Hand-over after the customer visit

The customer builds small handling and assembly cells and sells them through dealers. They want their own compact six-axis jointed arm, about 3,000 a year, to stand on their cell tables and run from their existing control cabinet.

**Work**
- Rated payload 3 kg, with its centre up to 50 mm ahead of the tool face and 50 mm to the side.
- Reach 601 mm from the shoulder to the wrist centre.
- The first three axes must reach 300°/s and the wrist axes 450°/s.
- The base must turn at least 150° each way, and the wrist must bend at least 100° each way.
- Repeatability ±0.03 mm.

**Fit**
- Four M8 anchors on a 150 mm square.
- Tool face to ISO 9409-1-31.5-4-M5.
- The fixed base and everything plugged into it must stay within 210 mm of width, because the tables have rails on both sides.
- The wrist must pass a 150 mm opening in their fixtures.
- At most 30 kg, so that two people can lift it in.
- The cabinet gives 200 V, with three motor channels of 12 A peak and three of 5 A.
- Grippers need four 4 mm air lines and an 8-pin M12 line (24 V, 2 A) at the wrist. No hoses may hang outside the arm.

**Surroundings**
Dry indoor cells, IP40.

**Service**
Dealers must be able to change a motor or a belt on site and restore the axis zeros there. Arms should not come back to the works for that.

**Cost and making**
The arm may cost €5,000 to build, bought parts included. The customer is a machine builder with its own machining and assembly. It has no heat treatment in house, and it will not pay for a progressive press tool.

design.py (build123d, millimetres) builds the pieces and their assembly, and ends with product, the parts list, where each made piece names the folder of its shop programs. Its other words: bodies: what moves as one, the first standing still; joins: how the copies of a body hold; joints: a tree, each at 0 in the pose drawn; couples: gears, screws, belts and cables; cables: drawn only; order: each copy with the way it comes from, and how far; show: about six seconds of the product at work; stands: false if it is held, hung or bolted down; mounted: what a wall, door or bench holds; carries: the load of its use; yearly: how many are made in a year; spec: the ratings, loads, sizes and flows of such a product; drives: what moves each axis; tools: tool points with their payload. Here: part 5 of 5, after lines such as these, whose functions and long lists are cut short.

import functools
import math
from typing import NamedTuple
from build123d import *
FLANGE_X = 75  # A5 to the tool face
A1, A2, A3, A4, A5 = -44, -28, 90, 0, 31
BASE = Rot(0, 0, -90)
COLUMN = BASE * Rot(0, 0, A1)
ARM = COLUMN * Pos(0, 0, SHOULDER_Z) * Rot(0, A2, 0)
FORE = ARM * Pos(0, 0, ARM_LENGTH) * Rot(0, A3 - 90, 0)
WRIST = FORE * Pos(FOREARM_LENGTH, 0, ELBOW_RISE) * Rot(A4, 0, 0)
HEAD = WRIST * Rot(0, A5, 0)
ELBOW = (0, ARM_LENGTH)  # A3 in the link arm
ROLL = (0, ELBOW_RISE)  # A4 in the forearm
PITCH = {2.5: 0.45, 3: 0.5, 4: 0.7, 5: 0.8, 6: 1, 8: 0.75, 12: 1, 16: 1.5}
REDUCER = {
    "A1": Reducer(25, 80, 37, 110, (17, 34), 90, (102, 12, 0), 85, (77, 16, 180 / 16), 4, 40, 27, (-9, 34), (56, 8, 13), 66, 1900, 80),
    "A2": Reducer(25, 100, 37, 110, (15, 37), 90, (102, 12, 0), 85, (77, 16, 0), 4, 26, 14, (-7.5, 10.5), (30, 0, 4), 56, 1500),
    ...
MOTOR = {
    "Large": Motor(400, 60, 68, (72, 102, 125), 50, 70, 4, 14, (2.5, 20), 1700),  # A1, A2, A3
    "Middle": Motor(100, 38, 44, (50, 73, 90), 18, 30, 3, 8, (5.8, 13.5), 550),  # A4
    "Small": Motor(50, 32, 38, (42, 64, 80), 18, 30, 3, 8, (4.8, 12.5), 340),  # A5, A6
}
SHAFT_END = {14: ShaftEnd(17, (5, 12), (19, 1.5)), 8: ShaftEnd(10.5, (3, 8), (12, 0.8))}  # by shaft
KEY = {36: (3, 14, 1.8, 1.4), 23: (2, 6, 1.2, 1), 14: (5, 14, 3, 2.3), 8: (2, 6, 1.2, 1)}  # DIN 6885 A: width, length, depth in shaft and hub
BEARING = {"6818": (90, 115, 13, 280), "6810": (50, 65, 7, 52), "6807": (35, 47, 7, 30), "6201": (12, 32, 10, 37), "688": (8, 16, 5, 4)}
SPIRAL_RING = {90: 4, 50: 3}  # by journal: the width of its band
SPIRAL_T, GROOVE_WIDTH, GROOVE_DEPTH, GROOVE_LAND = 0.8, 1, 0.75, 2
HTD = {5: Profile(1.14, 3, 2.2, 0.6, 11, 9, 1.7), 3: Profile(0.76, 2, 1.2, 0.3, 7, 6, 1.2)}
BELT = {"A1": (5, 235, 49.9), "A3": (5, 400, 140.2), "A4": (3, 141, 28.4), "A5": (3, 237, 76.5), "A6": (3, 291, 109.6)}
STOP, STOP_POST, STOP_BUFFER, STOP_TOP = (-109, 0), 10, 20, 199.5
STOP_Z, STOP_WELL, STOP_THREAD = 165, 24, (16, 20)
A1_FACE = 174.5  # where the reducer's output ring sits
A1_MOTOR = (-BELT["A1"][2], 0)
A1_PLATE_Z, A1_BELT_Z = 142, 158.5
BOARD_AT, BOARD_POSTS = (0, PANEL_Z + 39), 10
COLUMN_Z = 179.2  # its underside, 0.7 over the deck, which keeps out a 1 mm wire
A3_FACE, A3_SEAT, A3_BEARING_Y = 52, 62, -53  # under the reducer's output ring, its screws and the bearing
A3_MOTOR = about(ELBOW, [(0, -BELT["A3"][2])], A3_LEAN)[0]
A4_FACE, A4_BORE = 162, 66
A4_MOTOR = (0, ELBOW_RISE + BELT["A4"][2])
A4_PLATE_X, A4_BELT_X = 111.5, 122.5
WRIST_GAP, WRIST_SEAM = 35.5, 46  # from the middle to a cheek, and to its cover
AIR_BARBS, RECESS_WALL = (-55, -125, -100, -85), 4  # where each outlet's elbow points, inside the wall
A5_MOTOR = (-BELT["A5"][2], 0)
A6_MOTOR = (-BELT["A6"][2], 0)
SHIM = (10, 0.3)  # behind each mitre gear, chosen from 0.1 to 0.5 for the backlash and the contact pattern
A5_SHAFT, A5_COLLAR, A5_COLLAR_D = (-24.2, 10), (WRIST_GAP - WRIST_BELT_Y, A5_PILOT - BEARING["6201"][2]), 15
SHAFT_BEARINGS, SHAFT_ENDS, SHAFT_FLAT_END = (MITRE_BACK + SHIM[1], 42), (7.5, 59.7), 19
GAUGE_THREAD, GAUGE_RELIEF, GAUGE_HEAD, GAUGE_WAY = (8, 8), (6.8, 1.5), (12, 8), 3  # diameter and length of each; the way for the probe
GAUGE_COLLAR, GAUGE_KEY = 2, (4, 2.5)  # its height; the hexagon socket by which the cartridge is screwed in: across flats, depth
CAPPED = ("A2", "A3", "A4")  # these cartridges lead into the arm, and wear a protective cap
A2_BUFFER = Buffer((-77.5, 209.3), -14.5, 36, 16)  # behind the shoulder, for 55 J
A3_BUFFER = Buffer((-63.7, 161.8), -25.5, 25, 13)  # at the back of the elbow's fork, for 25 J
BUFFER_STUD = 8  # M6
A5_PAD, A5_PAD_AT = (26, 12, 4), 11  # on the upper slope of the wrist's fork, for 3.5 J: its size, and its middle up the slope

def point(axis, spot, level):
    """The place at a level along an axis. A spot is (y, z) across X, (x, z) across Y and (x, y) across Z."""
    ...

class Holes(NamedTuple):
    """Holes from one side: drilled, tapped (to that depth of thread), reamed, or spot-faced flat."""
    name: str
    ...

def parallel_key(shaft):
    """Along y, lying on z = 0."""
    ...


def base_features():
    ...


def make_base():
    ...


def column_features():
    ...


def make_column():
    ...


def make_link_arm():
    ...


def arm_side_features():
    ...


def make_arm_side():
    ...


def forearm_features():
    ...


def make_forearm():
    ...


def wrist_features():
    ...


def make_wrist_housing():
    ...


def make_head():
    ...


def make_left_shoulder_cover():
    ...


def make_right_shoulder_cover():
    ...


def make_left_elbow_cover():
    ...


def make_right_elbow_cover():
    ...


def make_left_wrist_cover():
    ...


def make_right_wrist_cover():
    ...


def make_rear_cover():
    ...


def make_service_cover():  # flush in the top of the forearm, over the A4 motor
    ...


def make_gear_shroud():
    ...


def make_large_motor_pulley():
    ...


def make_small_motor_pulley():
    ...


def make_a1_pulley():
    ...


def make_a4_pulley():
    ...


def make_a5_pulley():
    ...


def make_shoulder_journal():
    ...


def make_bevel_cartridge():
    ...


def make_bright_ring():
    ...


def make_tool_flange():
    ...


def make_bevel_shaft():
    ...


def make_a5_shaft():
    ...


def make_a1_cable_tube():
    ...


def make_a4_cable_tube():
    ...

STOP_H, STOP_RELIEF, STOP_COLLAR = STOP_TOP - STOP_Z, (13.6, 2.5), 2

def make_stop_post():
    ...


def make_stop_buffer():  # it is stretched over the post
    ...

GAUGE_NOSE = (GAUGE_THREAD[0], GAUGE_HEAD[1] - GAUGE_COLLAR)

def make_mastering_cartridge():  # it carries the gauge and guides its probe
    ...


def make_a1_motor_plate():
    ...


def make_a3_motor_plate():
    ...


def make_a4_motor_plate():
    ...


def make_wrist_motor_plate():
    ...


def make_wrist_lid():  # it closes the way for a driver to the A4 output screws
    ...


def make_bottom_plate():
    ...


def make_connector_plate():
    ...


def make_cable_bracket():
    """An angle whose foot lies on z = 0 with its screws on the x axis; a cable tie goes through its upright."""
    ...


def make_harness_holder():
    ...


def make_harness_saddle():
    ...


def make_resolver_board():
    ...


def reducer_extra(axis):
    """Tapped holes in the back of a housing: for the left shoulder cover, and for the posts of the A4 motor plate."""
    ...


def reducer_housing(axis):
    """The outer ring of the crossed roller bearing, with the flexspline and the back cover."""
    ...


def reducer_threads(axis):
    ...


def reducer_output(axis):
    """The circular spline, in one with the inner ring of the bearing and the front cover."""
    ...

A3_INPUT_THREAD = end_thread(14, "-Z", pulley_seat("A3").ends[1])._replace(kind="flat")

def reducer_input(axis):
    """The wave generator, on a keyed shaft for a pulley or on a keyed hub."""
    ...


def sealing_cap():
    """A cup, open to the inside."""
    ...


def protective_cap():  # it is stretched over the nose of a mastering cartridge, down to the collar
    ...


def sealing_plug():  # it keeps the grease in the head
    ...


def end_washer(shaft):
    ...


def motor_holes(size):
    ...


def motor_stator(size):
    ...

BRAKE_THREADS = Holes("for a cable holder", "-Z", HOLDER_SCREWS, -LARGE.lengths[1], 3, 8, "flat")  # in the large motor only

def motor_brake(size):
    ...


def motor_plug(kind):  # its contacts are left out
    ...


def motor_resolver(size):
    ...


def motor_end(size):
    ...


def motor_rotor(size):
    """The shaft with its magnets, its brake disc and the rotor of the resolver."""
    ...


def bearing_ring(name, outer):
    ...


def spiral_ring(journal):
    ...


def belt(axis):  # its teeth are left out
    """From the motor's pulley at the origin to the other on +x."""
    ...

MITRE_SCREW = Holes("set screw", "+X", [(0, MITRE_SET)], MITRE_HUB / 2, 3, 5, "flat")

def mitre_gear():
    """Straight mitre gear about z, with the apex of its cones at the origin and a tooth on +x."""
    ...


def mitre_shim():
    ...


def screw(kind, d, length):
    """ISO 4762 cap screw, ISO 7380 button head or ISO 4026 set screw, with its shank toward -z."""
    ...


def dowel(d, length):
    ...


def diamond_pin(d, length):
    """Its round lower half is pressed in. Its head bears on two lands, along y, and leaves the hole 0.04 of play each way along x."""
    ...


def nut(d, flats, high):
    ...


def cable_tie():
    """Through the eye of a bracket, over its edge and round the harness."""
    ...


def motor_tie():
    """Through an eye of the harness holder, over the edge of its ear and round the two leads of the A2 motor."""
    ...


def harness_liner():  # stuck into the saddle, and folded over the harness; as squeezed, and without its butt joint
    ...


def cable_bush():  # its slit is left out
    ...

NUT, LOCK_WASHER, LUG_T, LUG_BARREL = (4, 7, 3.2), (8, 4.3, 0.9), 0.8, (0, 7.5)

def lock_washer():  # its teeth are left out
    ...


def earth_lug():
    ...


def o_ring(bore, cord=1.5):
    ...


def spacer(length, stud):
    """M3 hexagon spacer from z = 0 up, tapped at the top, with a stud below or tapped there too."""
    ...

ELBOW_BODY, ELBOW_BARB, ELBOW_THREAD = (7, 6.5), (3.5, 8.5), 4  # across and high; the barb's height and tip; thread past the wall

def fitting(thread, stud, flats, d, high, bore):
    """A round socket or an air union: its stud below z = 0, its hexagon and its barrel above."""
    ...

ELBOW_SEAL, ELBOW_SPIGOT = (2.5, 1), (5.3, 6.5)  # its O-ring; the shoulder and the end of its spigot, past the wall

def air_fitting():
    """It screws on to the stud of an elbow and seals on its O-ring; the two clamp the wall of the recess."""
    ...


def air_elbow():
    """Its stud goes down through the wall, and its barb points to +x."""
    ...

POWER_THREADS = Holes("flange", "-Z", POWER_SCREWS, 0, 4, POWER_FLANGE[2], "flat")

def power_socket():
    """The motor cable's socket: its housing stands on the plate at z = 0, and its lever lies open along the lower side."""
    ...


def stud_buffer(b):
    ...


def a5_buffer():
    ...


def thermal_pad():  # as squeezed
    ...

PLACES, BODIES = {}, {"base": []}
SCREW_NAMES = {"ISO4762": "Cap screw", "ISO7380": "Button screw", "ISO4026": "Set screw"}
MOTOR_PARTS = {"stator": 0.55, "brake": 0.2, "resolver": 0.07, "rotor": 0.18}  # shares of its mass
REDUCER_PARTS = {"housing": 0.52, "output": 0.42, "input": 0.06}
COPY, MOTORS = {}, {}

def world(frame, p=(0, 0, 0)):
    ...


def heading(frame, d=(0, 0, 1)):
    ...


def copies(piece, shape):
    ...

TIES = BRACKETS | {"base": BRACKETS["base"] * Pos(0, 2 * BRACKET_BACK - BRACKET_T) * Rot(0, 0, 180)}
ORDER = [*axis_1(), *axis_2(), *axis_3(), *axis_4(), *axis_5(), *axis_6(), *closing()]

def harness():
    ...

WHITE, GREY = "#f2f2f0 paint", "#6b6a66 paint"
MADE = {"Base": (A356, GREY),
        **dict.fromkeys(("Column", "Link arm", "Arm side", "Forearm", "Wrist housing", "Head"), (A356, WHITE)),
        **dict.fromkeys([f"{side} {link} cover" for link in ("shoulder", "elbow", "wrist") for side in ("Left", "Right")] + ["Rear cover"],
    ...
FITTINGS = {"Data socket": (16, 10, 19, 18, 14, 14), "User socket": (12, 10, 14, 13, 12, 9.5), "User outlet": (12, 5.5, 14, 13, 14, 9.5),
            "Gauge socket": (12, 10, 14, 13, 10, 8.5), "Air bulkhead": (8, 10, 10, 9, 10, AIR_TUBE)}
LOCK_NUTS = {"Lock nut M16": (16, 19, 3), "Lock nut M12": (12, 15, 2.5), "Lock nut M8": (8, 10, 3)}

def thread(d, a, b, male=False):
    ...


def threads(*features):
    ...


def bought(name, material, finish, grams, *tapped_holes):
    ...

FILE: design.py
def pieces():
    listed = {name: {"folder": name.lower().replace(" ", "_"), "material": material, "finish": finish}
              for name, (material, finish) in MADE.items()}
    for name, (d, length), (_, relief) in (("Mastering cartridge", GAUGE_THREAD, GAUGE_RELIEF), ("Stop post", STOP_THREAD, STOP_RELIEF)):
        listed[name]["threads"] = [thread(d, (0, 0, -relief), (0, 0, -length), True)]
    listed["Mastering cartridge"]["threads"] += [thread(GAUGE_NOSE[0], (0, 0, GAUGE_COLLAR + GAUGE_RELIEF[1]), (0, 0, GAUGE_HEAD[1]), True)]
    for name, features in (("Base", base_features()), ("Column", column_features()), ("Arm side", arm_side_features()),
                           ("Forearm", forearm_features()), ("Wrist housing", wrist_features())):
        listed[name]["threads"] = threads(*(f for f in features if isinstance(f, Holes) and f.name in ("mastering cartridge", "stop")))
    for axis, r in REDUCER.items():
        holes = {"housing": threads(reducer_extra(axis)),
                 "output": threads(reducer_threads(axis)),
                 "input": {"A3": threads(A3_INPUT_THREAD), "A5": [thread(3, (0, 0, A5_SHAFT[1]), (0, 0, r.shaft_z[1]))]}.get(axis, [])}
        borne = {"A2": "a keyed hub", "A6": "a keyed hub", "A5": "its input hub in a ball bearing"}.get(axis, "its input shaft in two ball bearings")
        for part, share in REDUCER_PARTS.items():
            name = f"{axis} strain wave reducer, size {r.size}, {r.ratio}:1, sealed, with crossed roller bearing and {borne}"
            listed[f"{axis} reducer {part}"] = bought(name, "steel", "blackened steel" if axis == "A6" else "steel", r.grams * share,
                                                      *holes[part])
    for size, m in MOTOR.items():
        for part, share in MOTOR_PARTS.items():
            name = f"AC servo motor {m.watts} W 200 V, 3000 rpm (7000 at most), {m.frame} mm frame, with 24 V brake, resolver and thermal sensor"
            fixings = {"brake": BRAKE_THREADS} if size == "Large" else {"stator": motor_holes(size)}
            holes = threads(*(f for owner, f in (fixings | {"rotor": motor_end(size)}).items() if owner == part))
            listed[f"{size} motor {part}"] = bought(name, "steel", "steel" if part == "rotor" else "black paint", m.grams * share, *holes)
    for name, (bore, d, width, grams) in BEARING.items():
        for part, share in (("outer", 0.6), ("inner", 0.4)):
            listed[f"Bearing {name} {part} ring"] = bought(f"ball bearing {name}-2RS C3, {bore} x {d} x {width}", "steel", "steel", grams * share)
    for width, length, _, _ in KEY.values():
        listed[f"Key {width}x{length}"] = bought(f"parallel key DIN 6885 A {width} x {width} x {length}", "steel C45", "steel",
                                                 width ** 2 * length / 135)
    for _, (d, _), (across, thick) in SHAFT_END.values():
        listed[f"End washer M{d}"] = bought(f"shaft end washer {d + 0.3} x {across} x {thick}, hardened", "steel", "zinc steel",
                                            across ** 2 * thick / 175)
    for axis, (pitch, length, _) in BELT.items():
        listed[f"{axis} belt"] = bought(f"timing belt HTD {length}-{pitch}M-{HTD[pitch].belt}", "rubber", "black rubber",
                                        length * HTD[pitch].belt * pitch / 1300)
    sold_as = {"Data socket": "M16 data socket, 12 pins, 24 V 2 A",
               "User socket": "M12 panel plug, 8 pins, 24 V 2 A",
               "User outlet": "M12 panel socket, 8 pins, 24 V 2 A",
               "Gauge socket": "M12 panel socket, 4 pins, for the mastering gauge",
               "Air bulkhead": "push-in bulkhead union for 4 mm tube, M8 x 0.75"}
    for name, (d, stud, _, across, high, _) in FITTINGS.items():
        listed[name] = bought(sold_as[name], "brass", "nickel", across ** 2 * (stud + high) / 280,
                              thread(d, (0, 0, 0), (0, 0, -stud), True))
    for name, (d, flats, high) in LOCK_NUTS.items():
        listed[name] = bought(f"lock nut M{d} x {PITCH[d]}", "brass", "nickel", (0.87 * flats ** 2 - 0.79 * d ** 2) * high / 120,
                              thread(d, (0, 0, 0), (0, 0, high)))
    listed |= {"Mitre gear": bought("mitre gear, module 1, 20 teeth, 8 mm bore, hardened", "steel", "blackened steel", 14,
                                    *threads(MITRE_SCREW)),
               "Mitre shim": bought("shim ring 8 x {} x {}".format(*SHIM), "spring steel", "steel", 0.07),
               "Power socket": bought("heavy-duty connector, size 10 B, bulkhead housing with lever, 42 pins + PE, 250 V 10 A", "aluminium", "grey paint", 190,
                                      *threads(POWER_THREADS)),
               "Spacer M3x15": bought("hexagon spacer M3 x 15, male-female", "steel", "zinc steel", 2.9,
                                      thread(3, (0, 0, 0), (0, 0, -4), True), thread(3, (0, 0, 15), (0, 0, 8))),
               "Spacer M3x10": bought("hexagon spacer M3 x 10, tapped through", "brass", "nickel", 1.6,
                                      thread(3, (0, 0, 0), (0, 0, BOARD_POSTS))),
               **{f"Diamond pin {d}x{length}": bought(f"diamond locating pin {d} x {length}, shank +0.016 to +0.024, hardened and ground", "steel", "steel",
                                                      d ** 2 * length / 190)
                  for d, length in ((3, 8), (4, 12))},
               "Nut M4": {"bought": "ISO4032 M4"},
               "Lid screw": {"bought": "ISO7380 M3x6", "finish": WHITE},
               "Lock washer M4": bought("serrated lock washer DIN 6798 A4.3", "steel", "zinc steel", 0.2),
               "Earth lug": bought("ring terminal M4, angled, for 1.5 mm2", "copper", "nickel", 0.9),
               "Air fitting": bought("push-in fitting for 4 mm tube, M5 female, with a bore for an O-ring", "brass", "nickel", 3.5,
                                     thread(5, (0, 0, 0), (0, 0, ELBOW_THREAD + 0.6))),
               "Air elbow": bought("barb elbow for 4 mm tube, M5 x 8, with a sealing spigot", "brass", "nickel", 2.8,
                                   thread(5, (0, 0, 0), (0, 0, -RECESS_WALL - ELBOW_THREAD), True)),
               "Large motor plug": bought("motor power plug, angled, keyed and latched, 6 pins at 4.2 mm, 250 V 10 A", "PA6", "black plastic", 8),
               "Small motor plug": bought("motor power plug, angled, keyed and latched, 6 pins at 3 mm, 250 V 5 A", "PA6", "black plastic", 3),
               "Feedback plug": bought("resolver plug, angled, keyed and latched, 8 pins and screen, 30 V 1 A", "PA6", "black plastic", 2),
               **{name: bought(f"stop buffer {b.d} x {b.high}, polyurethane 92 Shore A, on a steel disc with an M6 stud", "TPU", "white plastic",
                               b.d ** 2 * b.high / 700, thread(6, (0, 0, 0), (0, 0, -BUFFER_STUD), True))
                  for name, b in (("A2 buffer", A2_BUFFER), ("A3 buffer", A3_BUFFER))},
               "A5 buffer": bought("buffer pad {} x {} x {}, polyurethane 92 Shore A, self-adhesive".format(*A5_PAD), "TPU", "white plastic", 1.5),
               "Thermal pad": bought("thermal gap pad 28 x 22 x 1.5, 3 W/m K, self-adhesive on one side", "silicone", "grey rubber", 2.4),
               "Sealing cap": bought("sealing cap 22 x 4, NBR on steel", "rubber NBR", "black rubber", 3),
               "Sealing plug": bought("sealing plug with a head, NBR, for a 3.4 mm hole", "rubber NBR", "black rubber", 0.12),
               "Protective cap": bought("push-on protective cap for an M8 thread, 6 mm deep", "TPE", "white plastic", 0.2),
               "Cable bush": bought("slit cable bush, NBR, for a 40 mm bore", "rubber NBR", "black rubber", 7),
               **{f"Spiral ring {d}": bought(f"spiral retaining ring for a {d} mm shaft, {SPIRAL_T} x {band}", "spring steel", "steel",
                                             d * band / 50) | {"flexible": True}
                  for d, band in SPIRAL_RING.items()},
               "Harness liner": bought("rubber strip, NBR, 1 thick, self-adhesive on one side, cut 10.5 x 85", "rubber NBR", "black rubber", 1),
               "Motor tie": bought("cable tie 3.6 x 100, for 125 C", "PA6", "black plastic", 0.4) | {"flexible": True},
               "Cable tie": bought("cable tie 3.6 x 150", "PA6", "black plastic", 0.5) | {"flexible": True}}
    for name in PLACES:
        kind, _, size = name.rpartition(" ")
        standard = {**{v: k for k, v in SCREW_NAMES.items()}, "Dowel": "ISO2338"}.get(kind)
        if standard:
            listed[name] = {"bought": f"{standard} {size}", "finish": "zinc steel"}
        elif kind == "O-ring":
            listed[name] = {"bought": f"ORING {size}" + "x1.5" * ("x" not in size)}
    return listed


# ======================================================================== joints and drives
class AxisData(NamedTuple):
    on: str
    moves: str
    frame: Location
    way: tuple
    range: tuple
    rated: float
    peak: float
    speed: float


# Rated and peak torque are the least of three: the motor's (1.27, 0.32 or 0.16 N m, and three times that) through its gearing,
# at 75% in the arm and 70% in the wrist; the reducer's own; and what the belt bears.
# Half a degree past their ranges, A1 meets a buffer at both ends, and A2, A3 and A5 at the back. In front, these three stop
# within two degrees on solid lands in the forks of the link arm and the wrist, which are bare. A4 and A6 have the controller's limits only.
AXES = {"A1": AxisData("base", "column", COLUMN, (0, 0, 1), (-170 - A1, 170 - A1), 82, 178, 336),
        "A2": AxisData("column", "link arm", ARM, (0, 1, 0), (-105 - A2, 130 - A2), 87, 204, 336),
        "A3": AxisData("link arm", "forearm", FORE, (0, 1, 0), (-115 - A3, 150 - A3), 44, 96, 488),
        "A4": AxisData("forearm", "wrist", WRIST, (1, 0, 0), (-185 - A4, 185 - A4), 15, 30, 600),
        "A5": AxisData("wrist", "head", HEAD, (0, 1, 0), (-120 - A5, 120 - A5), 7, 22, 529),
        "A6": AxisData("head", "flange", HEAD, (1, 0, 0), (-350, 350), 3.5, 8, 800)}
# the shafts between motor and reducer: the link that bears each, a point on it and its direction
SHAFTS = {"A1 input": ("base", BASE, (0, 0, A1_FACE), (0, 0, 1)),
          "A1 rotor": ("base", BASE, point("Z", A1_MOTOR, A1_PLATE_Z), (0, 0, 1)),
          "A2 rotor": ("link arm", ARM, (0, 0, 0), (0, 1, 0)),
          "A3 input": ("link arm", ARM, point("Y", ELBOW, A3_FACE), (0, 1, 0)),
          "A3 rotor": ("link arm", ARM, point("Y", A3_MOTOR, 0), (0, 1, 0)),
          "A4 input": ("forearm", FORE, point("X", ROLL, A4_FACE), (1, 0, 0)),
          "A4 rotor": ("forearm", FORE, point("X", A4_MOTOR, A4_PLATE_X), (1, 0, 0)),
          "A5 input": ("wrist", WRIST, (0, -WRIST_GAP, 0), (0, 1, 0)),
          "A5 rotor": ("wrist", WRIST, point("Y", A5_MOTOR, 0), (0, 1, 0)),
          "A6 input": ("head", HEAD, (SHAFT_BEARINGS[1], 0, 0), (1, 0, 0)),
          "A6 cross shaft": ("head", HEAD, (0, SHAFT_BEARINGS[1], 0), (0, 1, 0)),
          "A6 rotor": ("wrist", WRIST, point("Y", A6_MOTOR, 0), (0, 1, 0))}


def joints():
    axes = [{"name": name, "type": "hinge", "on": a.on, "moves": a.moves, "at": world(a.frame), "axis": heading(a.frame, a.way),
             "range": list(a.range)}
            for name, a in AXES.items()]
    return axes + [{"name": name, "type": "hinge", "on": on, "moves": name, "at": world(frame, p), "axis": heading(frame, way)}
                   for name, (on, frame, p, way) in SHAFTS.items()]


def couples():
    """A unit whose flexspline turns reverses its input; one whose circular spline turns gains one turn."""
    ratios = {axis: {"A2": r.ratio, "A4": r.ratio + 1, "A6": r.ratio + 1}.get(axis, -r.ratio) for axis, r in REDUCER.items()}
    units = [{"follows": "A2 rotor" if axis == "A2" else f"{axis} input", "drive": axis, "ratio": ratio, "unit": True,
              "between": [f"{axis} reducer input-1", f"{axis} reducer {'output' if axis in ('A4', 'A6') else 'housing'}-1"]}
             for axis, ratio in ratios.items()]
    mitres = [{"follows": "A6 cross shaft", "drive": "A6 input", "ratio": -1, "between": ["Mitre gear-1", "Mitre gear-2"]}]
    # the A6 motor follows the cross shaft only, without the one turn that it also makes for a turn of A5
    belts = [{"follows": f"{axis} rotor",
              "drive": "A6 cross shaft" if axis == "A6" else f"{axis} input",
              "between": [COPY[f"{axis} driver"], COPY[f"{axis} driven"]],
              "belt": f"{axis} belt-1"}
             for axis in BELT]
    return units + mitres + belts


def drives():
    """The A6 belt runs past A5, so that motor turns with both."""
    listed = {name: {"joint": name, "by": COPY[f"{name} motor"], "rated": a.rated, "peak": a.peak, "speed": a.speed, "brake": True}
              for name, a in AXES.items()}
    listed["A6"]["with"] = "A5"
    return list(listed.values())


def posed(seconds, *angles):
    return {"move": {name: angle - start for name, angle, start in zip(AXES, angles, (A1, A2, A3, A4, A5, 0))}, "seconds": seconds}


if __name__ == "__main__":
    assembly = Compound(children=[
        PLACES["Base"][0] * make_base(),  # Base-1
        PLACES["Column"][0] * make_column(),  # Column-1
        PLACES["Link arm"][0] * make_link_arm(),  # Link arm-1
        PLACES["Arm side"][0] * make_arm_side(),  # Arm side-1
        PLACES["Forearm"][0] * make_forearm(),  # Forearm-1
        PLACES["Wrist housing"][0] * make_wrist_housing(),  # Wrist housing-1
        PLACES["Head"][0] * make_head(),  # Head-1
        PLACES["Left shoulder cover"][0] * make_left_shoulder_cover(),  # Left shoulder cover-1
        PLACES["Right shoulder cover"][0] * make_right_shoulder_cover(),  # Right shoulder cover-1
        PLACES["Left elbow cover"][0] * make_left_elbow_cover(),  # Left elbow cover-1
        PLACES["Right elbow cover"][0] * make_right_elbow_cover(),  # Right elbow cover-1
        PLACES["Left wrist cover"][0] * make_left_wrist_cover(),  # Left wrist cover-1
        PLACES["Right wrist cover"][0] * make_right_wrist_cover(),  # Right wrist cover-1
        PLACES["Rear cover"][0] * make_rear_cover(),  # Rear cover-1
        PLACES["Service cover"][0] * make_service_cover(),  # Service cover-1
        PLACES["Gear shroud"][0] * make_gear_shroud(),  # Gear shroud-1
        *copies("Large motor pulley", make_large_motor_pulley()),  # Large motor pulley
        PLACES["A1 pulley"][0] * make_a1_pulley(),  # A1 pulley-1
        *copies("Small motor pulley", make_small_motor_pulley()),  # Small motor pulley
        PLACES["A4 pulley"][0] * make_a4_pulley(),  # A4 pulley-1
        PLACES["A5 pulley"][0] * make_a5_pulley(),  # A5 pulley-1
        PLACES["Bevel cartridge"][0] * make_bevel_cartridge(),  # Bevel cartridge-1
        PLACES["Bright ring"][0] * make_bright_ring(),  # Bright ring-1
        *copies("Mastering cartridge", make_mastering_cartridge()),  # Mastering cartridge
        PLACES["Tool flange"][0] * make_tool_flange(),  # Tool flange-1
        PLACES["Stop post"][0] * make_stop_post(),  # Stop post-1
        PLACES["Shoulder journal"][0] * make_shoulder_journal(),  # Shoulder journal-1
        *copies("Bevel shaft", make_bevel_shaft()),  # Bevel shaft
        PLACES["A5 shaft"][0] * make_a5_shaft(),  # A5 shaft-1
        PLACES["A1 cable tube"][0] * make_a1_cable_tube(),  # A1 cable tube-1
        PLACES["A4 cable tube"][0] * make_a4_cable_tube(),  # A4 cable tube-1
        PLACES["Stop buffer"][0] * make_stop_buffer(),  # Stop buffer-1
        PLACES["A1 motor plate"][0] * make_a1_motor_plate(),  # A1 motor plate-1
        PLACES["A3 motor plate"][0] * make_a3_motor_plate(),  # A3 motor plate-1
        PLACES["A4 motor plate"][0] * make_a4_motor_plate(),  # A4 motor plate-1
        *copies("Wrist motor plate", make_wrist_motor_plate()),  # Wrist motor plate
        PLACES["Wrist lid"][0] * make_wrist_lid(),  # Wrist lid-1
        PLACES["Bottom plate"][0] * make_bottom_plate(),  # Bottom plate-1
        PLACES["Connector plate"][0] * make_connector_plate(),  # Connector plate-1
        *copies("Cable bracket", make_cable_bracket()),  # Cable bracket
        PLACES["Harness holder"][0] * make_harness_holder(),  # Harness holder-1
        PLACES["Harness saddle"][0] * make_harness_saddle(),  # Harness saddle-1
        PLACES["Resolver board"][0] * make_resolver_board(),  # Resolver board-1
        PLACES["A1 belt"][0] * belt("A1"),  # A1 belt-1
        PLACES["A1 reducer housing"][0] * reducer_housing("A1"),  # A1 reducer housing-1
        PLACES["A1 reducer input"][0] * reducer_input("A1"),  # A1 reducer input-1
        PLACES["A1 reducer output"][0] * reducer_output("A1"),  # A1 reducer output-1
        PLACES["A2 buffer"][0] * stud_buffer(A2_BUFFER),  # A2 buffer-1
        PLACES["A2 reducer housing"][0] * reducer_housing("A2"),  # A2 reducer housing-1
        PLACES["A2 reducer input"][0] * reducer_input("A2"),  # A2 reducer input-1
        PLACES["A2 reducer output"][0] * reducer_output("A2"),  # A2 reducer output-1
        PLACES["A3 belt"][0] * belt("A3"),  # A3 belt-1
        PLACES["A3 buffer"][0] * stud_buffer(A3_BUFFER),  # A3 buffer-1
        PLACES["A3 reducer housing"][0] * reducer_housing("A3"),  # A3 reducer housing-1
        PLACES["A3 reducer input"][0] * reducer_input("A3"),  # A3 reducer input-1
        PLACES["A3 reducer output"][0] * reducer_output("A3"),  # A3 reducer output-1
        PLACES["A4 belt"][0] * belt("A4"),  # A4 belt-1
        PLACES["A4 reducer housing"][0] * reducer_housing("A4"),  # A4 reducer housing-1
        PLACES["A4 reducer input"][0] * reducer_input("A4"),  # A4 reducer input-1
        PLACES["A4 reducer output"][0] * reducer_output("A4"),  # A4 reducer output-1
        PLACES["A5 belt"][0] * belt("A5"),  # A5 belt-1
        PLACES["A5 buffer"][0] * a5_buffer(),  # A5 buffer-1
        PLACES["A5 reducer housing"][0] * reducer_housing("A5"),  # A5 reducer housing-1
        PLACES["A5 reducer input"][0] * reducer_input("A5"),  # A5 reducer input-1
        PLACES["A5 reducer output"][0] * reducer_output("A5"),  # A5 reducer output-1
        PLACES["A6 belt"][0] * belt("A6"),  # A6 belt-1
        PLACES["A6 reducer housing"][0] * reducer_housing("A6"),  # A6 reducer housing-1
        PLACES["A6 reducer input"][0] * reducer_input("A6"),  # A6 reducer input-1
        PLACES["A6 reducer output"][0] * reducer_output("A6"),  # A6 reducer output-1
        *copies("Air bulkhead", fitting(*FITTINGS["Air bulkhead"])),  # Air bulkhead
        *copies("Air elbow", air_elbow()),  # Air elbow
        *copies("Air fitting", air_fitting()),  # Air fitting
        *copies("Bearing 688 inner ring", bearing_ring("688", False)),  # Bearing 688 inner ring
        *copies("Bearing 688 outer ring", bearing_ring("688", True)),  # Bearing 688 outer ring
        PLACES["Bearing 6201 inner ring"][0] * bearing_ring("6201", False),  # Bearing 6201 inner ring-1
        PLACES["Bearing 6201 outer ring"][0] * bearing_ring("6201", True),  # Bearing 6201 outer ring-1
        PLACES["Bearing 6807 inner ring"][0] * bearing_ring("6807", False),  # Bearing 6807 inner ring-1
        PLACES["Bearing 6807 outer ring"][0] * bearing_ring("6807", True),  # Bearing 6807 outer ring-1
        PLACES["Bearing 6810 inner ring"][0] * bearing_ring("6810", False),  # Bearing 6810 inner ring-1
        PLACES["Bearing 6810 outer ring"][0] * bearing_ring("6810", True),  # Bearing 6810 outer ring-1
        PLACES["Bearing 6818 inner ring"][0] * bearing_ring("6818", False),  # Bearing 6818 inner ring-1
        PLACES["Bearing 6818 outer ring"][0] * bearing_ring("6818", True),  # Bearing 6818 outer ring-1
        PLACES["Cable bush"][0] * cable_bush(),  # Cable bush-1
        *copies("Cable tie", cable_tie()),  # Cable tie
        PLACES["Data socket"][0] * fitting(*FITTINGS["Data socket"]),  # Data socket-1
        PLACES["Diamond pin 3x8"][0] * diamond_pin(3, 8),  # Diamond pin 3x8-1
        PLACES["Diamond pin 4x12"][0] * diamond_pin(4, 12),  # Diamond pin 4x12-1
        PLACES["Dowel 4x12"][0] * dowel(4, 12),  # Dowel 4x12-1
        *copies("Earth lug", earth_lug()),  # Earth lug
        *copies("End washer M3", end_washer(8)),  # End washer M3
        *copies("End washer M5", end_washer(14)),  # End washer M5
        *copies("Feedback plug", motor_plug("Feedback")),  # Feedback plug
        PLACES["Gauge socket"][0] * fitting(*FITTINGS["Gauge socket"]),  # Gauge socket-1
        PLACES["Harness liner"][0] * harness_liner(),  # Harness liner-1
        *copies("Key 2x6", parallel_key(8)),  # Key 2x6
        PLACES["Key 3x14"][0] * parallel_key(36),  # Key 3x14-1
        *copies("Key 5x14", parallel_key(14)),  # Key 5x14
        *copies("Large motor brake", motor_brake("Large")),  # Large motor brake
        *copies("Large motor plug", motor_plug("Large")),  # Large motor plug
        *copies("Large motor resolver", motor_resolver("Large")),  # Large motor resolver
        *copies("Large motor rotor", motor_rotor("Large")),  # Large motor rotor
        *copies("Large motor stator", motor_stator("Large")),  # Large motor stator
        *copies("Lock nut M8", nut(*LOCK_NUTS["Lock nut M8"])),  # Lock nut M8
        *copies("Lock nut M12", nut(*LOCK_NUTS["Lock nut M12"])),  # Lock nut M12
        PLACES["Lock nut M16"][0] * nut(*LOCK_NUTS["Lock nut M16"]),  # Lock nut M16-1
        *copies("Lock washer M4", lock_washer()),  # Lock washer M4
        PLACES["Middle motor brake"][0] * motor_brake("Middle"),  # Middle motor brake-1
        PLACES["Middle motor resolver"][0] * motor_resolver("Middle"),  # Middle motor resolver-1
        PLACES["Middle motor rotor"][0] * motor_rotor("Middle"),  # Middle motor rotor-1
        PLACES["Middle motor stator"][0] * motor_stator("Middle"),  # Middle motor stator-1
        *copies("Mitre gear", mitre_gear()),  # Mitre gear
        *copies("Mitre shim", mitre_shim()),  # Mitre shim
        PLACES["Motor tie"][0] * motor_tie(),  # Motor tie-1
        *copies("Nut M4", nut(*NUT)),  # Nut M4
        *copies("O-ring 2.5x1", o_ring(*ELBOW_SEAL)),  # O-ring 2.5x1
        PLACES["O-ring 18"][0] * o_ring(18),  # O-ring 18-1
        PLACES["O-ring 19.5"][0] * o_ring(19.5),  # O-ring 19.5-1
        PLACES["O-ring 35"][0] * o_ring(35),  # O-ring 35-1
        PLACES["O-ring 45"][0] * o_ring(45),  # O-ring 45-1
        PLACES["O-ring 52"][0] * o_ring(52),  # O-ring 52-1
        PLACES["O-ring 56"][0] * o_ring(56),  # O-ring 56-1
        PLACES["O-ring 66"][0] * o_ring(66),  # O-ring 66-1
        PLACES["Power socket"][0] * power_socket(),  # Power socket-1
        *copies("Protective cap", protective_cap()),  # Protective cap
        PLACES["Sealing cap"][0] * sealing_cap(),  # Sealing cap-1
        PLACES["Sealing plug"][0] * sealing_plug(),  # Sealing plug-1
        *copies("Small motor brake", motor_brake("Small")),  # Small motor brake
        *copies("Small motor plug", motor_plug("Small")),  # Small motor plug
        *copies("Small motor resolver", motor_resolver("Small")),  # Small motor resolver
        *copies("Small motor rotor", motor_rotor("Small")),  # Small motor rotor
        *copies("Small motor stator", motor_stator("Small")),  # Small motor stator
        *copies("Spacer M3x10", spacer(BOARD_POSTS, 0)),  # Spacer M3x10
        *copies("Spacer M3x15", spacer(15, 4)),  # Spacer M3x15
        PLACES["Spiral ring 50"][0] * spiral_ring(50),  # Spiral ring 50-1
        PLACES["Spiral ring 90"][0] * spiral_ring(90),  # Spiral ring 90-1
        PLACES["Thermal pad"][0] * thermal_pad(),  # Thermal pad-1
        PLACES["User outlet"][0] * fitting(*FITTINGS["User outlet"]),  # User outlet-1
        PLACES["User socket"][0] * fitting(*FITTINGS["User socket"]),  # User socket-1
        *copies("Button screw M3x4", screw("ISO7380", 3, 4)),  # Button screw M3x4
        *copies("Button screw M3x6", screw("ISO7380", 3, 6)),  # Button screw M3x6
        *copies("Button screw M3x8", screw("ISO7380", 3, 8)),  # Button screw M3x8
        *copies("Button screw M4x6", screw("ISO7380", 4, 6)),  # Button screw M4x6
        *copies("Button screw M4x8", screw("ISO7380", 4, 8)),  # Button screw M4x8
        *copies("Button screw M4x12", screw("ISO7380", 4, 12)),  # Button screw M4x12
        *copies("Button screw M5x12", screw("ISO7380", 5, 12)),  # Button screw M5x12
        *copies("Cap screw M2.5x8", screw("ISO4762", 2.5, 8)),  # Cap screw M2.5x8
        *copies("Cap screw M2.5x16", screw("ISO4762", 2.5, 16)),  # Cap screw M2.5x16
        *copies("Cap screw M3x8", screw("ISO4762", 3, 8)),  # Cap screw M3x8
        *copies("Cap screw M3x10", screw("ISO4762", 3, 10)),  # Cap screw M3x10
        *copies("Cap screw M3x12", screw("ISO4762", 3, 12)),  # Cap screw M3x12
        *copies("Cap screw M3x16", screw("ISO4762", 3, 16)),  # Cap screw M3x16
        *copies("Cap screw M3x20", screw("ISO4762", 3, 20)),  # Cap screw M3x20
        PLACES["Cap screw M3x40"][0] * screw("ISO4762", 3, 40),  # Cap screw M3x40-1
        *copies("Cap screw M4x10", screw("ISO4762", 4, 10)),  # Cap screw M4x10
        *copies("Cap screw M4x12", screw("ISO4762", 4, 12)),  # Cap screw M4x12
        *copies("Cap screw M4x16", screw("ISO4762", 4, 16)),  # Cap screw M4x16
        *copies("Cap screw M4x25", screw("ISO4762", 4, 25)),  # Cap screw M4x25
        *copies("Cap screw M4x30", screw("ISO4762", 4, 30)),  # Cap screw M4x30
        PLACES["Cap screw M5x6"][0] * screw("ISO4762", 5, 6),  # Cap screw M5x6-1
        *copies("Cap screw M5x25", screw("ISO4762", 5, 25)),  # Cap screw M5x25
        PLACES["Cap screw M6x8"][0] * screw("ISO4762", 6, 8),  # Cap screw M6x8-1
        *copies("Lid screw", screw("ISO7380", 3, 6)),  # Lid screw
        *copies("Set screw M3x4", screw("ISO4026", 3, 4)),  # Set screw M3x4
        PLACES["Set screw M4x6"][0] * screw("ISO4026", 4, 6),  # Set screw M4x6-1
        PLACES["Set screw M4x20"][0] * screw("ISO4026", 4, 20),  # Set screw M4x20-1
        PLACES["Set screw M6x25"][0] * screw("ISO4026", 6, 25),  # Set screw M6x25-1
    ])

product = {
    "name": "Six-axis jointed arm, 601 mm reach",
    "yearly": 3000,
    "pieces": pieces(),
    "bodies": BODIES,
    "joins": [["Bearing 6818 inner ring-1", "Shoulder journal-1", "press"], ["Bearing 6810 inner ring-1", "Forearm-1", "press"],
              ["Dowel 4x12-1", "Link arm-1", "press"], ["Diamond pin 4x12-1", "Link arm-1", "press"],
              *([f"Cable tie-{k}", f"Cable bracket-{k}", "tie"] for k in range(1, len(TIES) + 1)),
              ["Bearing 6201 inner ring-1", "A5 shaft-1", "press"], ["Diamond pin 3x8-1", "Tool flange-1", "press"],
              ["Sealing cap-1", "A2 reducer housing-1", "press"], ["Cable bush-1", "Wrist housing-1", "press"],
              ["Motor tie-1", "Harness holder-1", "tie"], ["Harness liner-1", "Harness saddle-1", "glue"],
              ["Thermal pad-1", "Middle motor stator-1", "glue"],
              ["Stop buffer-1", "Stop post-1", "press"], ["A5 buffer-1", "Wrist housing-1", "glue"],
              ["Sealing plug-1", "A5 reducer housing-1", "press"], *([*COPY[f"{axis} cap"], "press"] for axis in CAPPED),
              *([*pair, "snap"] for axis in AXES for pair in COPY[f"{axis} plugs"])],
    "joints": joints(),
    "couples": couples(),
    "drives": drives(),
    "tools": [{"on": "Tool flange-1", "at": world(HEAD, (FLANGE_X, 0, 0)), "payload_kg": 3}],
    # Supply, all from the controller's cabinet, which also holds the drives, the brake outputs and the two-channel stop circuit that cuts both:
    # - 3 x 200 V, 12 A peak: drive channels 1 to 3, through the power socket and "power 1" to "power 3" (4 x 1 mm2 + 2 x 0.34)
    #   to the 400 W motors (8.5 A peak, 2.8 A steady)
    # - 3 x 200 V, 5 A peak: drive channels 4 to 6, through "power 4" to "power 6" (6 x 0.34 mm2) to the 100 W and 50 W motors (3 A peak)
    # - 24 V, 2 A: the brake output, through the pair in each power lead to its brake (0.3 A each at most)
    # - 24 V, 0.5 A: through the data socket and "data" to the resolver board. "resolver 1" to "resolver 6" (4 pairs of 0.08 mm2, screened)
    #   reach each motor's resolver and winding sensor through a plug of their own; "gauge" reaches the socket for the mastering gauge
    # - 24 V, 2 A: the user's line, "user" (8 x 0.25 mm2), from the connector plate to the wrist, beside four air tubes of 4 mm
    # - protective earth (1.5 mm2): "earth 1" to "earth 3" from the power socket to studs on the connector plate, the base and the column,
    #   and "earth 4" to "earth 6" on from stud to stud to the link arm, the forearm and the wrist; a core of each power lead to its motor
    # As in all arms of this size, a lead is no jacketed cable but loose ETFE cores in a thin sleeve, which bear twisting: the cores are
    # 1.6, 1.1, 1 and 0.6 across for 1, 0.34, 0.25 and 0.08 mm2. They are threaded with their contacts crimped on, and then pinned into the plugs.
    # The leads end in the board's headers and in the sockets without plugs of their own, and lie without their outer braid
    "cables": harness(),
    # The screws of the plastic covers go in dry, since thread locker cracks PC-ABS.
    # Every other screw, set screws too, goes in with medium thread locker, which "joins" leaves out
    "order": ORDER,
    "show": [posed(1.1, -80, 10, 110, 0, 60, 0),
             posed(0.6, -80, 35, 118, 0, 27, 0),
             posed(0.6, -80, 0, 95, 0, 85, 0),
             posed(1.4, 10, 5, 25, 90, 70, 180),
             posed(1.0, 95, 45, 45, 0, 90, 270),
             posed(0.6, 95, 66, 50, 0, 64, 270),
             posed(1.3, A1, A2, A3, A4, A5, 0)],
    "carries": [{"on": ["Tool flange-1"], "newtons": 46}],
    "spec": {"grams": 27000, "ip": 40, "mates": [["Tool flange-1", "PCD 31.5"], ["Base-1", "holes 150"]],
             # A1 driving against its stop with its peak torque
             "loads": [{"on": "Stop post-1", "newtons": 100 * math.ceil(AXES["A1"].peak * 10 / -STOP[0]), "way": heading(BASE, (0, 1, 0)), "at": world(BASE, point("Z", STOP, COLUMN_Z + 5.8))}]},
    "stands": False,
    "mounted": ["Base-1"],
}
